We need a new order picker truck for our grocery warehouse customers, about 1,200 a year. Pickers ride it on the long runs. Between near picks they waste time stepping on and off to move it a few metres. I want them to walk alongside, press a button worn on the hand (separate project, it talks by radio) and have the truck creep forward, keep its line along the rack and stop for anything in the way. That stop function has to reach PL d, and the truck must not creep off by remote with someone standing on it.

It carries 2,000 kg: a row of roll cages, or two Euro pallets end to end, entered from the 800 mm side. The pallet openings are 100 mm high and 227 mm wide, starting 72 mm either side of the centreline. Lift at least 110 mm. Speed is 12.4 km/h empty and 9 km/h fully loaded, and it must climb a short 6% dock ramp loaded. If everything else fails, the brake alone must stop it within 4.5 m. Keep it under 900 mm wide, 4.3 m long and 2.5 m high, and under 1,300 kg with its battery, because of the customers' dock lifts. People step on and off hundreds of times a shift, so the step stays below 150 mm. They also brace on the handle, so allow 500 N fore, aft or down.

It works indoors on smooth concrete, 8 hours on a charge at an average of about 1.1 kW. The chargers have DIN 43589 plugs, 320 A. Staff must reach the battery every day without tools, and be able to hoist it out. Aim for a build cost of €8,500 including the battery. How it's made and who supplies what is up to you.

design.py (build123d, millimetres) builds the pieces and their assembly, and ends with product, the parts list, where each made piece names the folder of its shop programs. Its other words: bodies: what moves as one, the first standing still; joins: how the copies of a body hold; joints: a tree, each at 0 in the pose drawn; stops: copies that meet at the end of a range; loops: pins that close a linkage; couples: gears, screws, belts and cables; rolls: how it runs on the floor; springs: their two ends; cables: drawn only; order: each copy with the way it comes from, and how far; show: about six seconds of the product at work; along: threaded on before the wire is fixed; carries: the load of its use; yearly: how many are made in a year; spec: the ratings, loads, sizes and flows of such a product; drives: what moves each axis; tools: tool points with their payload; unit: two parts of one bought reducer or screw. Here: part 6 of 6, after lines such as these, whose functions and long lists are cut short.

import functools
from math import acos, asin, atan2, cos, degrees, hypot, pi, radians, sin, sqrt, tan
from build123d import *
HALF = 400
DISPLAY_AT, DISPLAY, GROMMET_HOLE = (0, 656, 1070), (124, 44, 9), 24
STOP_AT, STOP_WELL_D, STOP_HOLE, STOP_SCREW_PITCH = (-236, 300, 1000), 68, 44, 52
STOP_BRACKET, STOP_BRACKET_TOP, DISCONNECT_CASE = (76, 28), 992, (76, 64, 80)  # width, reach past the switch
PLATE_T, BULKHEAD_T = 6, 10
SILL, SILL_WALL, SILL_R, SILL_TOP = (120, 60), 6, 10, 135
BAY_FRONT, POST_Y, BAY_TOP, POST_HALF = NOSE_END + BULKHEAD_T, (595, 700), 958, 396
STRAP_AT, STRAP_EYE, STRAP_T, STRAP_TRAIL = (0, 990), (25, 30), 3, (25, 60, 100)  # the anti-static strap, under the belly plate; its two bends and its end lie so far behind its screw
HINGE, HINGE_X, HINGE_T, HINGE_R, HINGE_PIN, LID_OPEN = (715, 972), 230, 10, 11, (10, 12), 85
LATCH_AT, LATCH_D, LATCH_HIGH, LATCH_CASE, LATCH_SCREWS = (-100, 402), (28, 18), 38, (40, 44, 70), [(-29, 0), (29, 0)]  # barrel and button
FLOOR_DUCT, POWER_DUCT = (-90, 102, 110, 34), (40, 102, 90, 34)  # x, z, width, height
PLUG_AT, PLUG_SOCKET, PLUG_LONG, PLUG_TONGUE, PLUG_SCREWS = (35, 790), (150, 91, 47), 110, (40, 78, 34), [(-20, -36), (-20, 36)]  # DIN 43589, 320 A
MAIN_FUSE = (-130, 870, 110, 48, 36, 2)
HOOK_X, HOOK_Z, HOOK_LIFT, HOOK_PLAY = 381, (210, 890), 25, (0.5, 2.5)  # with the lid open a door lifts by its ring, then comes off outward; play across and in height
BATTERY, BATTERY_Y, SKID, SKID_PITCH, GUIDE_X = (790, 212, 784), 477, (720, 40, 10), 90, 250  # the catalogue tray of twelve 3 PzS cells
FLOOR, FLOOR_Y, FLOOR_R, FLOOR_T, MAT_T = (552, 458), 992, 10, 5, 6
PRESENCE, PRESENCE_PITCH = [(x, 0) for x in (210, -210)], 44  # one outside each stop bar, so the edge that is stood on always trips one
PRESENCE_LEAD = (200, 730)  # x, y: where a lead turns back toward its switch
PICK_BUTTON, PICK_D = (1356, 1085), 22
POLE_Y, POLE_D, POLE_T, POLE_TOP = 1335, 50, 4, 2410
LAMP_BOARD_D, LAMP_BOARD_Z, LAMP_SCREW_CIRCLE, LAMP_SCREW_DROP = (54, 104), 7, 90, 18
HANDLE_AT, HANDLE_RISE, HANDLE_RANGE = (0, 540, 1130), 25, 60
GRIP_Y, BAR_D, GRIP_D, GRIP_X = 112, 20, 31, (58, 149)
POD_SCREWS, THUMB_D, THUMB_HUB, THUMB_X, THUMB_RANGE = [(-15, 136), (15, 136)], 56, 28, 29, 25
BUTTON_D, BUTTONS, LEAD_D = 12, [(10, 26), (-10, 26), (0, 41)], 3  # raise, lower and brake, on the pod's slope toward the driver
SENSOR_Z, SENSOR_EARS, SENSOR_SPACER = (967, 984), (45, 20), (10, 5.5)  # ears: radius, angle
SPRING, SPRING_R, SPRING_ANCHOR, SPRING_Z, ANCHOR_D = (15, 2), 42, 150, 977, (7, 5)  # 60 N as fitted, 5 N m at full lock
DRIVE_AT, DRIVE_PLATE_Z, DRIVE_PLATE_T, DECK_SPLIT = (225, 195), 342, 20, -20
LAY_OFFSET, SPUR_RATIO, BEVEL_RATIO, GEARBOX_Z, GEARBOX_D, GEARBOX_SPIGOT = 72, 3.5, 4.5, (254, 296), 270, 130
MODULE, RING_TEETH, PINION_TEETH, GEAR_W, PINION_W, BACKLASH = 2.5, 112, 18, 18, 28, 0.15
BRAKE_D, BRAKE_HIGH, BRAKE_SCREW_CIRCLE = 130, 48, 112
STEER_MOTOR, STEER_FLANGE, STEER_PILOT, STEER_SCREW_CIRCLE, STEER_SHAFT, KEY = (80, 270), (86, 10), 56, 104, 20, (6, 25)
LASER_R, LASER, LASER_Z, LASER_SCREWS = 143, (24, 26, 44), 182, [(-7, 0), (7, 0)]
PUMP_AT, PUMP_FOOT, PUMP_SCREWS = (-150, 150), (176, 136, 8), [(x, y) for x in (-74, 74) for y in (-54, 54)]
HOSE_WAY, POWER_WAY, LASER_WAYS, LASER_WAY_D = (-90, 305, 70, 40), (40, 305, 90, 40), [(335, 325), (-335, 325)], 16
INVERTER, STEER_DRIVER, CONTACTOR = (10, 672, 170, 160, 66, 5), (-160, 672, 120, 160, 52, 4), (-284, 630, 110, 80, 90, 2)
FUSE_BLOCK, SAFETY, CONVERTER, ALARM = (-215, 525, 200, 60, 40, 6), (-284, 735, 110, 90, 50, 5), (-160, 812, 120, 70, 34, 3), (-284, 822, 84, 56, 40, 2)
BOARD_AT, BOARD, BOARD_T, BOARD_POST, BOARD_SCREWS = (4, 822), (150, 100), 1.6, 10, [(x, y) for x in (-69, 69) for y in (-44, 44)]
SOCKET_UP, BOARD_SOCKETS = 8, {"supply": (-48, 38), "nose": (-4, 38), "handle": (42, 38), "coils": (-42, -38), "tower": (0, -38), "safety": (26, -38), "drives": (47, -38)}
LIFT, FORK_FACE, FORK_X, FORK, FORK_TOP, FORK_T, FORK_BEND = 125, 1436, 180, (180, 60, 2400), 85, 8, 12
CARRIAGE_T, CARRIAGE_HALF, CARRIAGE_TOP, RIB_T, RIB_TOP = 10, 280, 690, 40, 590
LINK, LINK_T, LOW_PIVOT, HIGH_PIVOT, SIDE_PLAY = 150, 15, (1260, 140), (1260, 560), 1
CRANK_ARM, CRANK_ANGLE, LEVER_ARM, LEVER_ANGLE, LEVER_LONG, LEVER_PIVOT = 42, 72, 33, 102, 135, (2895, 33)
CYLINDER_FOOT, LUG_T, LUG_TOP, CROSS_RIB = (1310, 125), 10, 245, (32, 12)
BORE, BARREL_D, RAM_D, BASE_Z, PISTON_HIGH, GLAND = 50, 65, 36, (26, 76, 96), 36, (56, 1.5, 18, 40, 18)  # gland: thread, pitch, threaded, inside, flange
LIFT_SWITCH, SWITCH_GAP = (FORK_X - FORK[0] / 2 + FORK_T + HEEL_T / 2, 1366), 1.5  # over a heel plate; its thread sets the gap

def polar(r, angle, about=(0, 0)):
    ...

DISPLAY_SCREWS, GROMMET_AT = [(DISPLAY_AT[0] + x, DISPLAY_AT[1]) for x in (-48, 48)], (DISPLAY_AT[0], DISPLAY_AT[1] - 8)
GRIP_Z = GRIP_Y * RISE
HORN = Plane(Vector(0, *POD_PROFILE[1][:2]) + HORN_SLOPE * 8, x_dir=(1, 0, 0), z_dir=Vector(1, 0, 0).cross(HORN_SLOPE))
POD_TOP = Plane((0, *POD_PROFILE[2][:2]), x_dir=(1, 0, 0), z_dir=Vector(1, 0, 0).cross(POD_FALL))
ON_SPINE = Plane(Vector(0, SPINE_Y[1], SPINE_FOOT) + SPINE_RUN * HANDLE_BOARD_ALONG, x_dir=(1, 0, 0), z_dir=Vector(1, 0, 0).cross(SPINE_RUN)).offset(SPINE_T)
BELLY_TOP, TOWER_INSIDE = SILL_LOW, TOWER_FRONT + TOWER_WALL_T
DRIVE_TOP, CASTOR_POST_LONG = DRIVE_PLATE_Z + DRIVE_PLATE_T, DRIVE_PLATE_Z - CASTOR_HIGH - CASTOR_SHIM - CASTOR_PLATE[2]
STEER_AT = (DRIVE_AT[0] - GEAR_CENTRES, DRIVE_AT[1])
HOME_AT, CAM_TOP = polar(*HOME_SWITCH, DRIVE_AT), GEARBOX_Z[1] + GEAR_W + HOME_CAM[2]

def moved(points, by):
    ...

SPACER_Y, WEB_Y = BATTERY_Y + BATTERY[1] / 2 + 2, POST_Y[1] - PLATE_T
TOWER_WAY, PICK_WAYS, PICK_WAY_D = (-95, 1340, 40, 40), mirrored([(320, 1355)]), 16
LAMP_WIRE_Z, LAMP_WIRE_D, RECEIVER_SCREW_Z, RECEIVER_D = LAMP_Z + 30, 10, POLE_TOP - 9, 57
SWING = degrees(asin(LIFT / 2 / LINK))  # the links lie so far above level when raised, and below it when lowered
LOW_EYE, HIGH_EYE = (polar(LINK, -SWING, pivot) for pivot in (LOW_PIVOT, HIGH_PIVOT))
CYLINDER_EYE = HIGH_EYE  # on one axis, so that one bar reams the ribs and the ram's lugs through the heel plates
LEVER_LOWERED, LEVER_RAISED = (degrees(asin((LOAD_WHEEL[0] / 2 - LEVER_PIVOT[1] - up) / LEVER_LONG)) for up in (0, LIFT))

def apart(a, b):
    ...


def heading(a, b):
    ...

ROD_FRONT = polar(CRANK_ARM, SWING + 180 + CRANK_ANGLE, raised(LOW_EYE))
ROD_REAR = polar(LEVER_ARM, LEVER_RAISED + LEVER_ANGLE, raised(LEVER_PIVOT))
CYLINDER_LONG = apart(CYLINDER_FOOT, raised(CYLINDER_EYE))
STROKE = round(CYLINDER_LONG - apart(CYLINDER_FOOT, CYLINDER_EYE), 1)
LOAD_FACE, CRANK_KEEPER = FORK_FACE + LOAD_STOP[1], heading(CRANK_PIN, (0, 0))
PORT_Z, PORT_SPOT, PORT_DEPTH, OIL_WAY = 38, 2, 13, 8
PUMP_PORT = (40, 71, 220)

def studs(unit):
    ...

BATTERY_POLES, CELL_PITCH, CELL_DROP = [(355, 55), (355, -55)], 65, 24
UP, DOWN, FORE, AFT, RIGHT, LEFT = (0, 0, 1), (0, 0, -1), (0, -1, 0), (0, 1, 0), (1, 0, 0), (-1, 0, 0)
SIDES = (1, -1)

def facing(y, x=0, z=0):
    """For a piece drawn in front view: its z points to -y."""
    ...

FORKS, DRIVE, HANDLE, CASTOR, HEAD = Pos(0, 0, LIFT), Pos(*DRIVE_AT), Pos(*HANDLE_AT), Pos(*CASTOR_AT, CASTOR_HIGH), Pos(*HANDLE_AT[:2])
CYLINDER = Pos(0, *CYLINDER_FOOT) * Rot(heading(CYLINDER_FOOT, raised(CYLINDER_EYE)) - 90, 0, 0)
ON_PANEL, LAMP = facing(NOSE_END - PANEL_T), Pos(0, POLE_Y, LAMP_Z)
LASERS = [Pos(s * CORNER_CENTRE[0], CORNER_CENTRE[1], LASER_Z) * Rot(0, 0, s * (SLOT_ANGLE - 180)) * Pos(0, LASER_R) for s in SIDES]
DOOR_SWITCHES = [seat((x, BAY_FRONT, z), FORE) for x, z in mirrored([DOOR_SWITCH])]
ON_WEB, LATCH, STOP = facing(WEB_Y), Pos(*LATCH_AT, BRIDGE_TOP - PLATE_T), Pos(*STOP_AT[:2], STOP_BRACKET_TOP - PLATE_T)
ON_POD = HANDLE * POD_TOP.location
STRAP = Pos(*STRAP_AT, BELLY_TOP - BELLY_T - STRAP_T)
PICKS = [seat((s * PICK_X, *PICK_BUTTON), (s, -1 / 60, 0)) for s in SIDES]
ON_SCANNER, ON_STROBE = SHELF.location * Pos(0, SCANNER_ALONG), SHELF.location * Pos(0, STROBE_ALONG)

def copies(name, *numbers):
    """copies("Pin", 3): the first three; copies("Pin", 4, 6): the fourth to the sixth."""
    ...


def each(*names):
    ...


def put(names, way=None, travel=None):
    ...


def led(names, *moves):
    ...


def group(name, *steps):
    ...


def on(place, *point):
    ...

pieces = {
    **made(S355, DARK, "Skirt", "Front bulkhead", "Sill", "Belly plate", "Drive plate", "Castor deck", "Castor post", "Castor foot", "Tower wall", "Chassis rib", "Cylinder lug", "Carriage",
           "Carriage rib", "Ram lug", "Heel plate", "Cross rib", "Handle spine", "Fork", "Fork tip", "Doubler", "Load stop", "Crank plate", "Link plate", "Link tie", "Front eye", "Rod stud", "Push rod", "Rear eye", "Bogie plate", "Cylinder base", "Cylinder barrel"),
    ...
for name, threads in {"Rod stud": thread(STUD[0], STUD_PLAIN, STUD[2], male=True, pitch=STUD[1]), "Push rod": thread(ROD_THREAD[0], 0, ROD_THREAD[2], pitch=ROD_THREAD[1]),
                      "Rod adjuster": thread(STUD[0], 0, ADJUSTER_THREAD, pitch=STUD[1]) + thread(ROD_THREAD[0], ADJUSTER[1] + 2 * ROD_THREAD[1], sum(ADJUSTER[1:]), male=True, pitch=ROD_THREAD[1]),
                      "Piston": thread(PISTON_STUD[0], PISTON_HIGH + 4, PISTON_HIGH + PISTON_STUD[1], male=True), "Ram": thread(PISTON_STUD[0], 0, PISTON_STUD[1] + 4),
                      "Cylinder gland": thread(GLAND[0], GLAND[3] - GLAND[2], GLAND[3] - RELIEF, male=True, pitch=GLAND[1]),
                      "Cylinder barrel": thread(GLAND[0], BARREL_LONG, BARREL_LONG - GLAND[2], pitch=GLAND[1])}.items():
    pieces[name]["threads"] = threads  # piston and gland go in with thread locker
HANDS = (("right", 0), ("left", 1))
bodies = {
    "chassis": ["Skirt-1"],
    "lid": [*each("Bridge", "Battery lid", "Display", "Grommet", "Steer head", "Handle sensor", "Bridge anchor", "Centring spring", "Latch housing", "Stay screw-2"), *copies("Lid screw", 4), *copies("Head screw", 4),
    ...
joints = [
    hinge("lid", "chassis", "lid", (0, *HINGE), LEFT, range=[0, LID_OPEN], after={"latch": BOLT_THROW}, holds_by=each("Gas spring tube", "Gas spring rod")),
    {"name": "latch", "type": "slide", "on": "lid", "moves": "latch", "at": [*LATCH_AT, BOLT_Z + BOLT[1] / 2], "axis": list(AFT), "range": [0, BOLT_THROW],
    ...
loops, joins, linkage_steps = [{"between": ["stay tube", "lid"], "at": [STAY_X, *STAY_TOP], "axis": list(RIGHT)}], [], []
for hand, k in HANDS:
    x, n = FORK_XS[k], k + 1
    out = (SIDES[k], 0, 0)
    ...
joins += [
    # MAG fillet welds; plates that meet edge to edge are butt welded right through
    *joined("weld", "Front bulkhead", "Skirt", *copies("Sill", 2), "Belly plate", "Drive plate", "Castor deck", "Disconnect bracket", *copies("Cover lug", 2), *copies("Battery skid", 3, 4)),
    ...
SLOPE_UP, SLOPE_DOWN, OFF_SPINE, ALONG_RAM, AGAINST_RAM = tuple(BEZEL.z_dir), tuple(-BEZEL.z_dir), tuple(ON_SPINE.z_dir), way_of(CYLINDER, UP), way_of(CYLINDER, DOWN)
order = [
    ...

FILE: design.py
    # battery and doors, before the lid's cover shuts them in; in service the lid is raised, the doors come off, and a hoist lifts the battery out
    put("Battery", RIGHT, 820),
    *(step for n, s in enumerate(SIDES, 1) for step in (group(f"door {n}", put(f"Battery door-{n}"), put(f"Finger ring-{n}", (s, 0, 0), 20)), led(f"@door {n}", (0, 0, HOOK_LIFT), (s * 60, 0, 0)))),
    put("@lid cover", UP, 130), put(copies("Lid screw", 4), DOWN, 30),
    group("grip bar", put("Grip bar"), put(["Thumb wheel hub-1", "Thumb wheel-1"], RIGHT, 150), put(["Thumb wheel hub-2", "Thumb wheel-2"], LEFT, 150), put("Grip-1", RIGHT, 120), put("Grip-2", LEFT, 120)),
    group("hand guard", put("Guard bottom"), put("@grip bar", UP, 50), put("Guard top", UP, 60)),
    group("handle", put("Handle spine"), put("Spine bush", UP, 15), put(copies("Handle standoff", 2), OFF_SPINE, 20), put("Handle board", OFF_SPINE, 20), put(copies("Handle board screw", 2), OFF_SPINE, 20),
          put("@hand guard", UP, 100), put(copies("Bar screw", 2), DOWN, 30), put("Handle neck", DOWN, 40), put(copies("Guard screw", 2), DOWN, 30)),
    put("@handle", UP, 30), put(copies("Spine screw", 2), UP, 60),
    group("pod", put("Handle pod"), put(copies("Handle button", 3), tuple(POD_TOP.z_dir), 20), put(copies("Handle button nut", 3), tuple(-POD_TOP.z_dir), 20)), put("@pod", UP, 130), put(copies("Pod screw", 2), DOWN, 30), put("Horn key", tuple(HORN.z_dir), 30),
]


def cable(d, finish, *corners):
    """Straight runs through corners, joined by bends of 3.6 diameters' radius. A corner that ends in a body's name moves with that body."""
    points = [Vector(*c[:3]) for c in corners]
    ways = [(b - a).normalized() for a, b in zip(points, points[1:])]
    marks = [(corners[0], points[0], ways[0])]
    for c, p, before, after in zip(corners[1:], points[1:], ways, ways[1:]):
        lead = 3.6 * d * tan(radians(before.get_angle(after)) / 2)
        marks += [(c, p - before * lead, before), (c, p + after * lead, after)]
    marks.append((corners[-1], points[-1], ways[-1]))
    return {"d": d, "finish": finish, "through": [[c[3] if len(c) > 3 else "chassis", list(p), list(way)] for c, p, way in marks]}


def stud(unit, k, wall=ON_PANEL):
    return on(wall * Pos(*unit[:2]), *studs(unit)[k], unit[4])


def signal_socket(unit, dx):
    return on(ON_PANEL, unit[0] + dx, unit[1] + SOCKET_UP, unit[4])


def board_socket(name, dx=0):
    return on(ON_PANEL * Pos(BOARD_AT[0] + dx, BOARD_AT[1]), *BOARD_SOCKETS[name], BOARD_POST + BOARD_T)


def out_of(point, x=None, y=None, z=None):
    """A terminal, and the first corner straight out of it."""
    return [tuple(point), tuple(old if new is None else new for old, new in zip(point, (x, y, z)))]


def into(point, **corner):
    return out_of(point, **corner)[::-1]


def lug(point, d):
    """A cable lug lies flat on its stud."""
    return point[0], point[1] - d / 2, point[2]


def to_lid(lane, *start):
    """From the board, under the battery and up behind it; then along the hinge, where it twists as the lid opens."""
    x, y, low, behind = POWER_WAY[0] + 16 + 7 * lane, POWER_WAY[1], POWER_DUCT[1], WEB_Y - 10
    socket = out_of(board_socket("handle", 5 * lane - 5), y=y - 5)
    return [*(start or (*socket, (x + 44, y - 5, socket[0][2]), (x + 44, y, 520))), (x, y, 420), (x, y, low), (x, behind, low), (x, behind, 220), (7 * lane - 198, behind, 500), (7 * lane - 198, behind, 945 - 6 * lane)]


def from_bay(x):
    """A battery lead's corners, from behind the battery up into the nose."""
    return [(x, 660, POWER_DUCT[1]), (x, POWER_WAY[1], POWER_DUCT[1]), (x, POWER_WAY[1], 430)]


def to_floor(lane):
    """From the board down the bulkhead into the floor duct."""
    x, y = HOSE_WAY[0] + 2 + 7 * (lane % 4), HOSE_WAY[1] - 6 + 12 * (lane // 4)
    return [*out_of(board_socket("tower", 2 * lane - 6), y=y), (x, y, 760), (x, y, FLOOR_DUCT[1] - 5 + 10 * (lane // 4))]


def to_presence(lane, side, at):
    """Across ahead of the floor, over the other leads, and back between a stop bar and a buffer."""
    (run, _, low), (x, y) = to_floor(lane)[-1], PRESENCE_LEAD
    over, inlet = low + 7, (side * x, FLOOR_Y + at[1] - 11, BELLY_TOP + 17)
    return [*to_floor(lane), (run, POST_Y[0], low), (run, y, over), (side * (x - 60), y, over), *into(inlet, y=y)]


def to_tower(lane, y, z):
    x, _, low = to_floor(lane)[-1]
    return [*to_floor(lane), (x, y, low), (x, y, z)]


RED, BLUE, ORANGE, SHEATH = "red rubber", "blue rubber", "orange rubber", "black rubber"
MAIN, HEAVY, SIGNAL, HOSE = 15.5, 11, 5, 13  # 70 mm2; 35 mm2; sheathed multi-core, or one core of 6 mm2; DN 6
POLE_TOP_Z, PLUG_Y, SWITCH_Z = SILL_TOP + SKID[2] + BATTERY[2] + 2, WEB_Y - PLUG_SOCKET[2] / 2, STOP_BRACKET_TOP - PLATE_T - 50
SOCKET_END, PLUG_END, PLUS_Z, MINUS_Z = PLUG_AT[0] - PLUG_SOCKET[0] / 2, PLUG_AT[0] + PLUG_SOCKET[0] / 2 + PLUG_LONG, PLUG_AT[1] + 20, PLUG_AT[1] - 20
PLUS_POLE, MINUS_POLE = ((x, BATTERY_Y + y, POLE_TOP_Z + MAIN / 2) for x, y in BATTERY_POLES)
FUSE_OUT, FUSE_IN = (lug(stud(MAIN_FUSE, k, ON_WEB), MAIN) for k in (0, 1))
LIVE, SWITCHED = (lug(stud(CONTACTOR, k), MAIN) for k in (0, 1))
PUMP_TOP, MOTOR_STUD_Z, STEER_TOP = DRIVE_TOP + 440, DRIVE_TOP + 268, DRIVE_TOP + STEER_MOTOR[1]
COIL = (CONTACTOR[0] + CONTACTOR[2] / 2 - 16, 310, CONTACTOR[1])
ELBOW = on(CYLINDER * facing(PORT_SPOT - BARREL_D / 2, 0, PORT_Z), -30, 0, 10)
ON_HANDLE_BOARD = HANDLE * ON_SPINE.location * Pos(0, 0, BOARD_POST + BOARD_T + 2.5)

# Cable ties, lugs and the signal leads' plugs are not drawn
# Supply rails
#   B+, 24 V, 70 mm2: battery, plug (320 A), main fuse (300 A), emergency disconnect (400 A; it cuts every drive, and the brake closes), main contactor (400 A), fuse block.
#     Full-load travel draws 130 A and lifting 130 A; the inverter's 350 A is a motor current of some seconds, and it is limited to 150 A from the battery while the pump runs
#   traction, 24 V: fuse of 250 A, 70 mm2, traction inverter
#   pump, 24 V: fuse of 160 A, 35 mm2, relay on the pump motor
#   steering, 24 V: fuse of 30 A, 6 mm2, steer controller
#   control, 24 V: from ahead of the contactor, fuse of 10 A, converter, control board, safety controller; the converter adds 12 V, 8 A, and the board makes 5 V and 3.3 V
#   B-: battery, plug, the inverter's stud; from there to the pump, the steer controller, the converter and the board. The chassis carries no current
# Drivers and inputs
#   traction motor: inverter, three leads of 35 mm2. Motor encoder: the inverter's signal socket
#   brake coil: plus from the safety controller, minus from the inverter's signal socket; either one alone lets the brake close
#   steer motor: steer controller, 4 x 4 mm2. Its encoder and the home switch: that controller's signal socket
#   contactor coil, pump relay, lowering valve: plus from the safety controller, minus from the board's "coils" socket, which reads each back. Pressure sensor, horn: "coils" socket
#   safety controller: "safety" socket, which passes it the scanner's two outputs, both presence switches, the key switch and the processor's watchdog pulse;
#     on leads of their own the lid latch's switch, both door switches and the contactor's auxiliary contact. A trip opens the feeds of brake, contactor, pump relay and lowering valve,
#     and it does not start again while the contactor reads closed. Either presence switch reports a rider; remote travel needs both free
#   scanner, strobe, point lasers: "nose" socket. Handle board (thumb wheels, horn, raise, lower and brake buttons), handle sensor, display: "handle" socket
#     the handle's keys switch to ground against pull-ups on the control board, so a broken core reads as released; the brake button is wired on its closed contact, so there it brakes
#   presence switches, lift switch, pick buttons, lamp board, radio receiver: "tower" socket. CAN to both controllers: "drives" socket
cables = [
    cable(MAIN, RED, PLUS_POLE, (PLUG_END + 65, PLUG_Y - 70, PLUS_POLE[2]), (PLUG_END + 65, PLUG_Y, PLUS_POLE[2] - 30), *into((PLUG_END, PLUG_Y, PLUS_Z), x=PLUG_END + 65)),
    cable(MAIN, BLUE, MINUS_POLE, (PLUG_END + 95, 500, MINUS_POLE[2]), (PLUG_END + 95, PLUG_Y, MINUS_POLE[2]), *into((PLUG_END, PLUG_Y, MINUS_Z), x=PLUG_END + 95)),
    cable(MAIN, RED, (SOCKET_END, PLUG_Y, PLUS_Z), (FUSE_IN[0], FUSE_IN[1], PLUS_Z), FUSE_IN),
    cable(MAIN, RED, *out_of(FUSE_OUT, z=420), (10, 660, 240), *from_bay(10), (-100, 245, 560), (-100, 245, 800), *into((STOP_AT[0] + DISCONNECT_CASE[0] / 2, STOP_AT[1], SWITCH_Z), x=-125)),
    cable(MAIN, RED, *out_of((STOP_AT[0] - DISCONNECT_CASE[0] / 2, STOP_AT[1], SWITCH_Z), x=-348), *into(LIVE, z=780)),
    cable(MAIN, RED, SWITCHED, *into(stud(FUSE_BLOCK, 0), y=240)),
    cable(MAIN, RED, *out_of(stud(FUSE_BLOCK, 2), y=240), (stud(FUSE_BLOCK, 2)[0], 240, 670), *into(lug(stud(INVERTER, 0), MAIN), z=670)),
    cable(MAIN, BLUE, *out_of((SOCKET_END, PLUG_Y, MINUS_Z), x=-105), (-105, PLUG_Y, 420), (30, 660, 260), *from_bay(30), (stud(INVERTER, 1)[0], 255, 540), (stud(INVERTER, 1)[0], 255, 700), lug(stud(INVERTER, 1), MAIN)),
    cable(HEAVY, RED, *out_of(stud(FUSE_BLOCK, 1), y=222), (stud(FUSE_BLOCK, 1)[0], 222, 850), *into((PUMP_AT[0] - 14, PUMP_AT[1], PUMP_TOP), z=850)),
    cable(HEAVY, BLUE, *out_of(lug(stud(INVERTER, 1), HEAVY), z=868), *into((PUMP_AT[0] + 14, PUMP_AT[1], PUMP_TOP), z=868)),
    *(cable(HEAVY, ORANGE, *out_of(lug(stud(INVERTER, 4 - k), HEAVY), z=782 + 14 * k), *into((DRIVE_AT[0] + 25 * (k - 1), DRIVE_AT[1] + 96, MOTOR_STUD_Z), z=782 + 14 * k)) for k in range(3)),
    cable(SIGNAL, RED, *out_of(stud(FUSE_BLOCK, 3), y=264), *into(stud(STEER_DRIVER, 0), y=264)),
    cable(SIGNAL, BLUE, *out_of(lug(stud(INVERTER, 1), SIGNAL), z=788), (stud(STEER_DRIVER, 3)[0], 262, 788), *into(stud(STEER_DRIVER, 3), y=262)),
    cable(9, ORANGE, *out_of(stud(STEER_DRIVER, 1), y=218), *into((STEER_AT[0], STEER_AT[1] + 12, STEER_TOP), z=770)),
    cable(SIGNAL, SHEATH, *out_of(signal_socket(STEER_DRIVER, 18), y=250), *into((STEER_AT[0], STEER_AT[1] - 12, STEER_TOP), z=662)),
    cable(SIGNAL, SHEATH, *out_of(signal_socket(STEER_DRIVER, 6), y=244), (-60, 244, 640), (-20, HOME_AT[1], 520), *into((*HOME_AT, CAM_TOP + SWITCH_GAP + 66), z=440)),
    cable(SIGNAL, SHEATH, *out_of(signal_socket(INVERTER, 20), y=254), (120, 254, INVERTER[1] + SOCKET_UP), (120, DRIVE_AT[1], 672), (DRIVE_AT[0] - BRAKE_D / 2, DRIVE_AT[1], 672)),
    cable(SIGNAL, SHEATH, *out_of(signal_socket(INVERTER, 10), y=246), (130, 246, 650), *into((DRIVE_AT[0] - 45, DRIVE_AT[1] + 96, MOTOR_STUD_Z - 18), x=130)),
    cable(SIGNAL, SHEATH, *out_of(board_socket("drives"), y=254), *into(signal_socket(INVERTER, -4), y=254)),
    cable(SIGNAL, SHEATH, *out_of(signal_socket(INVERTER, -18), y=256), *into(signal_socket(STEER_DRIVER, -14), y=256)),
    cable(SIGNAL, RED, *out_of(stud(CONTACTOR, 0), y=226), (-230, 226, 600), *into(stud(FUSE_BLOCK, 4), y=256)),
    cable(SIGNAL, RED, *out_of(stud(FUSE_BLOCK, 5), y=276), *into(stud(CONVERTER, 0), y=276)),
    cable(SIGNAL, BLUE, *out_of(stud(STEER_DRIVER, 3), y=270), *into(stud(CONVERTER, 1), y=270)),
    *(cable(SIGNAL, colour, *out_of(stud(CONVERTER, k), y=274 + 7 * k), *into(board_socket("supply", 5 - 5 * k), y=274 + 7 * k)) for k, colour in enumerate((RED, BLUE, ORANGE))),
    cable(SIGNAL, SHEATH, *out_of(board_socket("coils", -6), y=276), (-230, 276, 790), *into(stud(ALARM, 1), y=276)),
    cable(SIGNAL, SHEATH, *out_of(board_socket("coils", -2), y=284), (-224, 284, 770), *into(COIL, x=-224)),
    cable(SIGNAL, SHEATH, *out_of(board_socket("safety"), y=262), *into(signal_socket(SAFETY, 22), y=262)),
    cable(SIGNAL, RED, *out_of(stud(FUSE_BLOCK, 5), y=250), *into(stud(SAFETY, 0), y=250)),
    cable(SIGNAL, RED, *out_of(stud(SAFETY, 4), y=232), (100, 232, 766), (100, DRIVE_AT[1], 684), (DRIVE_AT[0] - BRAKE_D / 2, DRIVE_AT[1], 684)),
    cable(SIGNAL, SHEATH, *out_of(signal_socket(SAFETY, 0), y=266), (SAFETY[0], 266, 690), (-222, 266, 690), *into((COIL[0], COIL[1] - 14, COIL[2] + 18), x=-222)),
    cable(SIGNAL, SHEATH, *out_of(signal_socket(SAFETY, -22), y=240), *into(on(DOOR_SWITCHES[1], 0, 0, 66), y=240)),
    cable(SIGNAL, SHEATH, *out_of(signal_socket(SAFETY, -11), y=236), (-200, 236, 728), (120, 236, 728), (340, 250, 728), *into(on(DOOR_SWITCHES[0], 0, 0, 66), y=270)),
    cable(SIGNAL, SHEATH, *to_lid(3, *out_of(signal_socket(SAFETY, 11), y=240), (-200, 240, 706), (60, 240, 706), (110, 280, 600), (110, POWER_WAY[1], 500)),
          (-20, 676, 933, "lid"), (-20, 630, 933, "lid"), (LATCH_AT[0], 600, 960, "lid"), (LATCH_AT[0], LATCH_AT[1] + LATCH_CASE[1] / 2, 960, "lid")),
    cable(SIGNAL, RED, *out_of(stud(SAFETY, 3), y=270), (-224, 270, 700), *into((COIL[0], COIL[1] - 14, COIL[2]), x=-224)),
    cable(SIGNAL, RED, *out_of(stud(SAFETY, 2), y=PUMP_AT[1]), *into((PUMP_AT[0] - 30, PUMP_AT[1], PUMP_TOP - 10), x=-230)),
    cable(SIGNAL, RED, *out_of(stud(SAFETY, 1), y=PUMP_AT[1]), *into((PUMP_AT[0] - 100, PUMP_AT[1], DRIVE_TOP + 238), z=680)),
    cable(SIGNAL, SHEATH, *out_of(board_socket("coils", 2), y=PUMP_AT[1] + 60), *into((PUMP_AT[0] + 30, PUMP_AT[1], PUMP_TOP - 10), x=-70)),
    cable(SIGNAL, SHEATH, *out_of(board_socket("coils", 6), y=244), (-240, 244, 700), *into((PUMP_AT[0] - 90, PUMP_AT[1], DRIVE_TOP + 238), z=660)),
    cable(SIGNAL, SHEATH, *out_of(board_socket("nose", -3), y=200), on(ON_SCANNER, 0, 0, -32), on(ON_SCANNER, 0, 0, 0)),
    cable(SIGNAL, SHEATH, *out_of(board_socket("nose", 3), y=280), on(ON_STROBE, 0, 0, -32), on(ON_STROBE, 0, 0, 0)),
    *(cable(SIGNAL, SHEATH, *out_of(board_socket("nose", 9 * s), y=262), (s * 366, 262, 872), (s * 366, 262, 520), (*way, 420), (*way, 290), (s * 378, 280, 246), (s * 378, 190, 246),
            *into(on(at, 0, 0, LASER[2]), z=246)) for s, at, way in zip(SIDES, LASERS, LASER_WAYS)),
    cable(SIGNAL, SHEATH, *to_lid(0), (0, 676, 945, "lid"), (*HANDLE_AT[:2], 945, "lid"), (*on(HANDLE, 0, 0, -40), "handle"), (*on(HANDLE, 0, 26, -35), "handle"),
          (*on(ON_HANDLE_BOARD, 0, -40, 0), "handle"), (*on(ON_HANDLE_BOARD, 0, -18, 0), "handle")),
    cable(SIGNAL, SHEATH, *to_lid(1), (20, 676, 939, "lid"), (20, HANDLE_AT[1] - 12, 944, "lid"), (20, HANDLE_AT[1] - 12, SENSOR_Z[0], "lid")),
    cable(SIGNAL, SHEATH, *to_lid(2), (-50, 676, 939, "lid"), (*GROMMET_AT, 950, "lid"), (*GROMMET_AT, DISPLAY_AT[2], "lid")),
    *(cable(LEAD_D, SHEATH, *((*on(frame, *at), "handle") for frame, at in corners)) for corners in (
        *([(HANDLE, (s * THUMB_X, GRIP_Y - 12.4, GRIP_Z)), (HANDLE, (s * 14, GRIP_Y - 12.4, GRIP_Z)), (ON_HANDLE_BOARD, (s * 14, 16, 1))] for s in SIDES),
        *([(ON_POD, (x, y - BUTTON_D / 2, -13)), (ON_POD, (x, -2, -13)), (ON_HANDLE_BOARD, (x / 5, 16, 1))] for x, y in BUTTONS))),
    *(cable(SIGNAL, SHEATH, *to_presence(lane, s, at)) for lane, s, at in zip((3, 7), SIDES, PRESENCE)),
    cable(SIGNAL, SHEATH, *to_tower(0, TOWER_WAY[1], 830), (-40, LIFT_SWITCH[1] + 2, 830), *into((*LIFT_SWITCH, RIB_TOP + LIFT + SWITCH_GAP + 66), z=830)),
    *(cable(SIGNAL, SHEATH, *to_tower(lane, 1306, 690), (s * 250, 1306, 690), (*way, 690), (way[0], *PICK_BUTTON), on(at, 0, 0, -30)) for lane, s, at, way in zip((5, 4), SIDES, PICKS, PICK_WAYS)),
    cable(SIGNAL, SHEATH, *to_tower(1, 1324, 620), (-4, POLE_Y - 6, 700), (-4, POLE_Y - 6, 800), (0, POLE_Y - 6, LAMP_WIRE_Z), *into(on(LAMP, 0, 44, LAMP_BOARD_Z + BOARD_T), z=LAMP_WIRE_Z)),
    cable(SIGNAL, SHEATH, *to_tower(2, 1316, 610), (6, POLE_Y, 690), (6, POLE_Y, POLE_TOP + 1)),
    cable(HOSE, SHEATH, *out_of(on(Pos(*PUMP_AT, DRIVE_TOP), *PUMP_PORT), y=HOSE_WAY[1]), (-110, HOSE_WAY[1], FLOOR_DUCT[1] - 4), (-126, 1262, FLOOR_DUCT[1] - 4), (-96, *ELBOW[1:]), (*ELBOW, "barrel")),
    # the tyres insulate, so the flat anti-static strap leads the truck's charge to the floor
    cable(STRAP_T, SHEATH, *(on(STRAP, 0, y, STRAP_T / 2) for y in (STRAP_EYE[1] / 2, STRAP_TRAIL[0])), *(on(Pos(*STRAP_AT), 0, y, STRAP_T / 2) for y in STRAP_TRAIL[1:])),
]


def lift_step(angle):
    eye = polar(LINK, angle, LOW_PIVOT)
    ram_eye, pivot = moved([CYLINDER_EYE, LEVER_PIVOT], (eye[0] - LOW_EYE[0], eye[1] - LOW_EYE[1]))
    crank = polar(CRANK_ARM, angle + 180 + CRANK_ANGLE, eye)
    span = apart(pivot, crank)
    lever = heading(pivot, crank) % 360 - degrees(acos((span ** 2 + LEVER_ARM ** 2 - apart(ROD_FRONT, ROD_REAR) ** 2) / (2 * span * LEVER_ARM))) - LEVER_ANGLE
    level_out = round(LEVER_RAISED - lever, 2)
    return {"move": {"lift": max(round(apart(CYLINDER_FOOT, ram_eye) - CYLINDER_LONG, 2), -STROKE), "right bogie": level_out, "left bogie": level_out}, "seconds": 0.2, "steady": True}


product = {
    "name": "Remote-controlled low-level order picker truck",
    "yearly": 1200,
    "pieces": pieces,
    "bodies": bodies,
    "joins": joins,
    "joints": joints,
    "loops": loops,
    "stops": [{"joint": "lift", "at": 0, "between": each("Piston", "Cylinder gland")}, {"joint": "lift", "at": -STROKE, "between": each("Piston", "Cylinder base")},
              {"joint": "lid", "at": 0, "between": each("Bridge", "Battery skid-3")}, {"joint": "lid", "at": LID_OPEN, "between": each("Gas spring tube", "Gas spring rod")},
              {"joint": "handle", "at": HANDLE_RANGE, "between": each("Stop lever", "Stop post-1")}, {"joint": "handle", "at": -HANDLE_RANGE, "between": each("Stop lever", "Stop post-2")}],
    "couples": [{"follows": "steer pinion", "drive": "steer", "ratio": -RING_TEETH / PINION_TEETH, "between": each("Steer pinion", "Ring gear")},
                {"follows": "layshaft", "drive": "drive wheel", "ratio": BEVEL_RATIO, "between": each("Gearbox layshaft", "Gearbox wheel shaft"), "unit": True},
                {"follows": "rotor", "drive": "layshaft", "ratio": -SPUR_RATIO, "between": each("Gearbox input pinion", "Gearbox layshaft"), "unit": True}],
    "springs": [{"copy": "Centring spring-1", "from": ["handle", on(HEAD, 0, -SPRING_R - ANCHOR_D[0] / 2, SPRING_Z)], "to": ["lid", on(HEAD, 0, ANCHOR_D[0] / 2 - SPRING_ANCHOR, SPRING_Z)]}],
    # The pump unit's pressure sensor weighs the load and caps the speed: 12.4 km/h to 500 kg, falling evenly to 9 km/h at 2,000 kg or with no reading.
    # The spring brake alone then stops the truck in 3.7 and 3.3 m
    "drives": [{"joint": "drive wheel", "by": each("Traction motor stator", "Traction motor rotor"), "rated": 125, "peak": 400, "speed": 1578, "brake": True},
               {"joint": "steer", "by": each("Steer motor", "Steer motor shaft"), "rated": 280, "peak": 560, "speed": 60},
               {"joint": "lift", "by": each("Cylinder barrel", "Ram"), "rated": 29000, "peak": 31400, "speed": 40, "brake": True}],  # no brake, but the pump unit's check valve
    "tools": [{"on": "Fork-1", "at": [FORK_X, LOAD_FACE + FORK[2] / 2, FORK_TOP + LIFT], "payload_kg": 1000}, {"on": "Fork-2", "at": [-FORK_X, LOAD_FACE + FORK[2] / 2, FORK_TOP + LIFT], "payload_kg": 1000}],
    "rolls": {"along": list(FORE), "driven_by": "drive wheel",
              "wheels": [["drive wheel", "Drive tyre-1"], ["castor wheel", "Castor wheel-1"],
                         *([f"{hand} {place} load wheel", f"Load tyre-{2 * k + n}"] for hand, k in HANDS for n, place in ((1, "front"), (2, "rear")))]},
    "cables": cables,
    "order": order,
    "show": [*(lift_step(SWING * k / 3) for k in (2.5, 2, 1, 0, -1, -2, -3, -2, -1, 0, 1, 2, 2.5, 3)), {"light": True, "seconds": 0.5},
             {"move": {"drive wheel": 540}, "seconds": 1.5}, {"move": {"handle": 45, "steer": 68}, "seconds": 1}, {"move": {"handle": -45, "steer": -68}, "seconds": 1.5}, {"move": {"handle": 0, "steer": 0}, "seconds": 1}],
    "carries": [{"on": copies("Fork", 2), "newtons": 19600}, {"on": ["Floor mat-1"], "newtons": 1200}],
    "spec": {"grams": 1125000, "size": [LOAD_FACE + FORK[2], 2 * HALF, None], "volts": 24, "watts": 1100, "run_hours": 8,
             "loads": [{"in": "Cylinder barrel-1", "bar": 160}]},
}
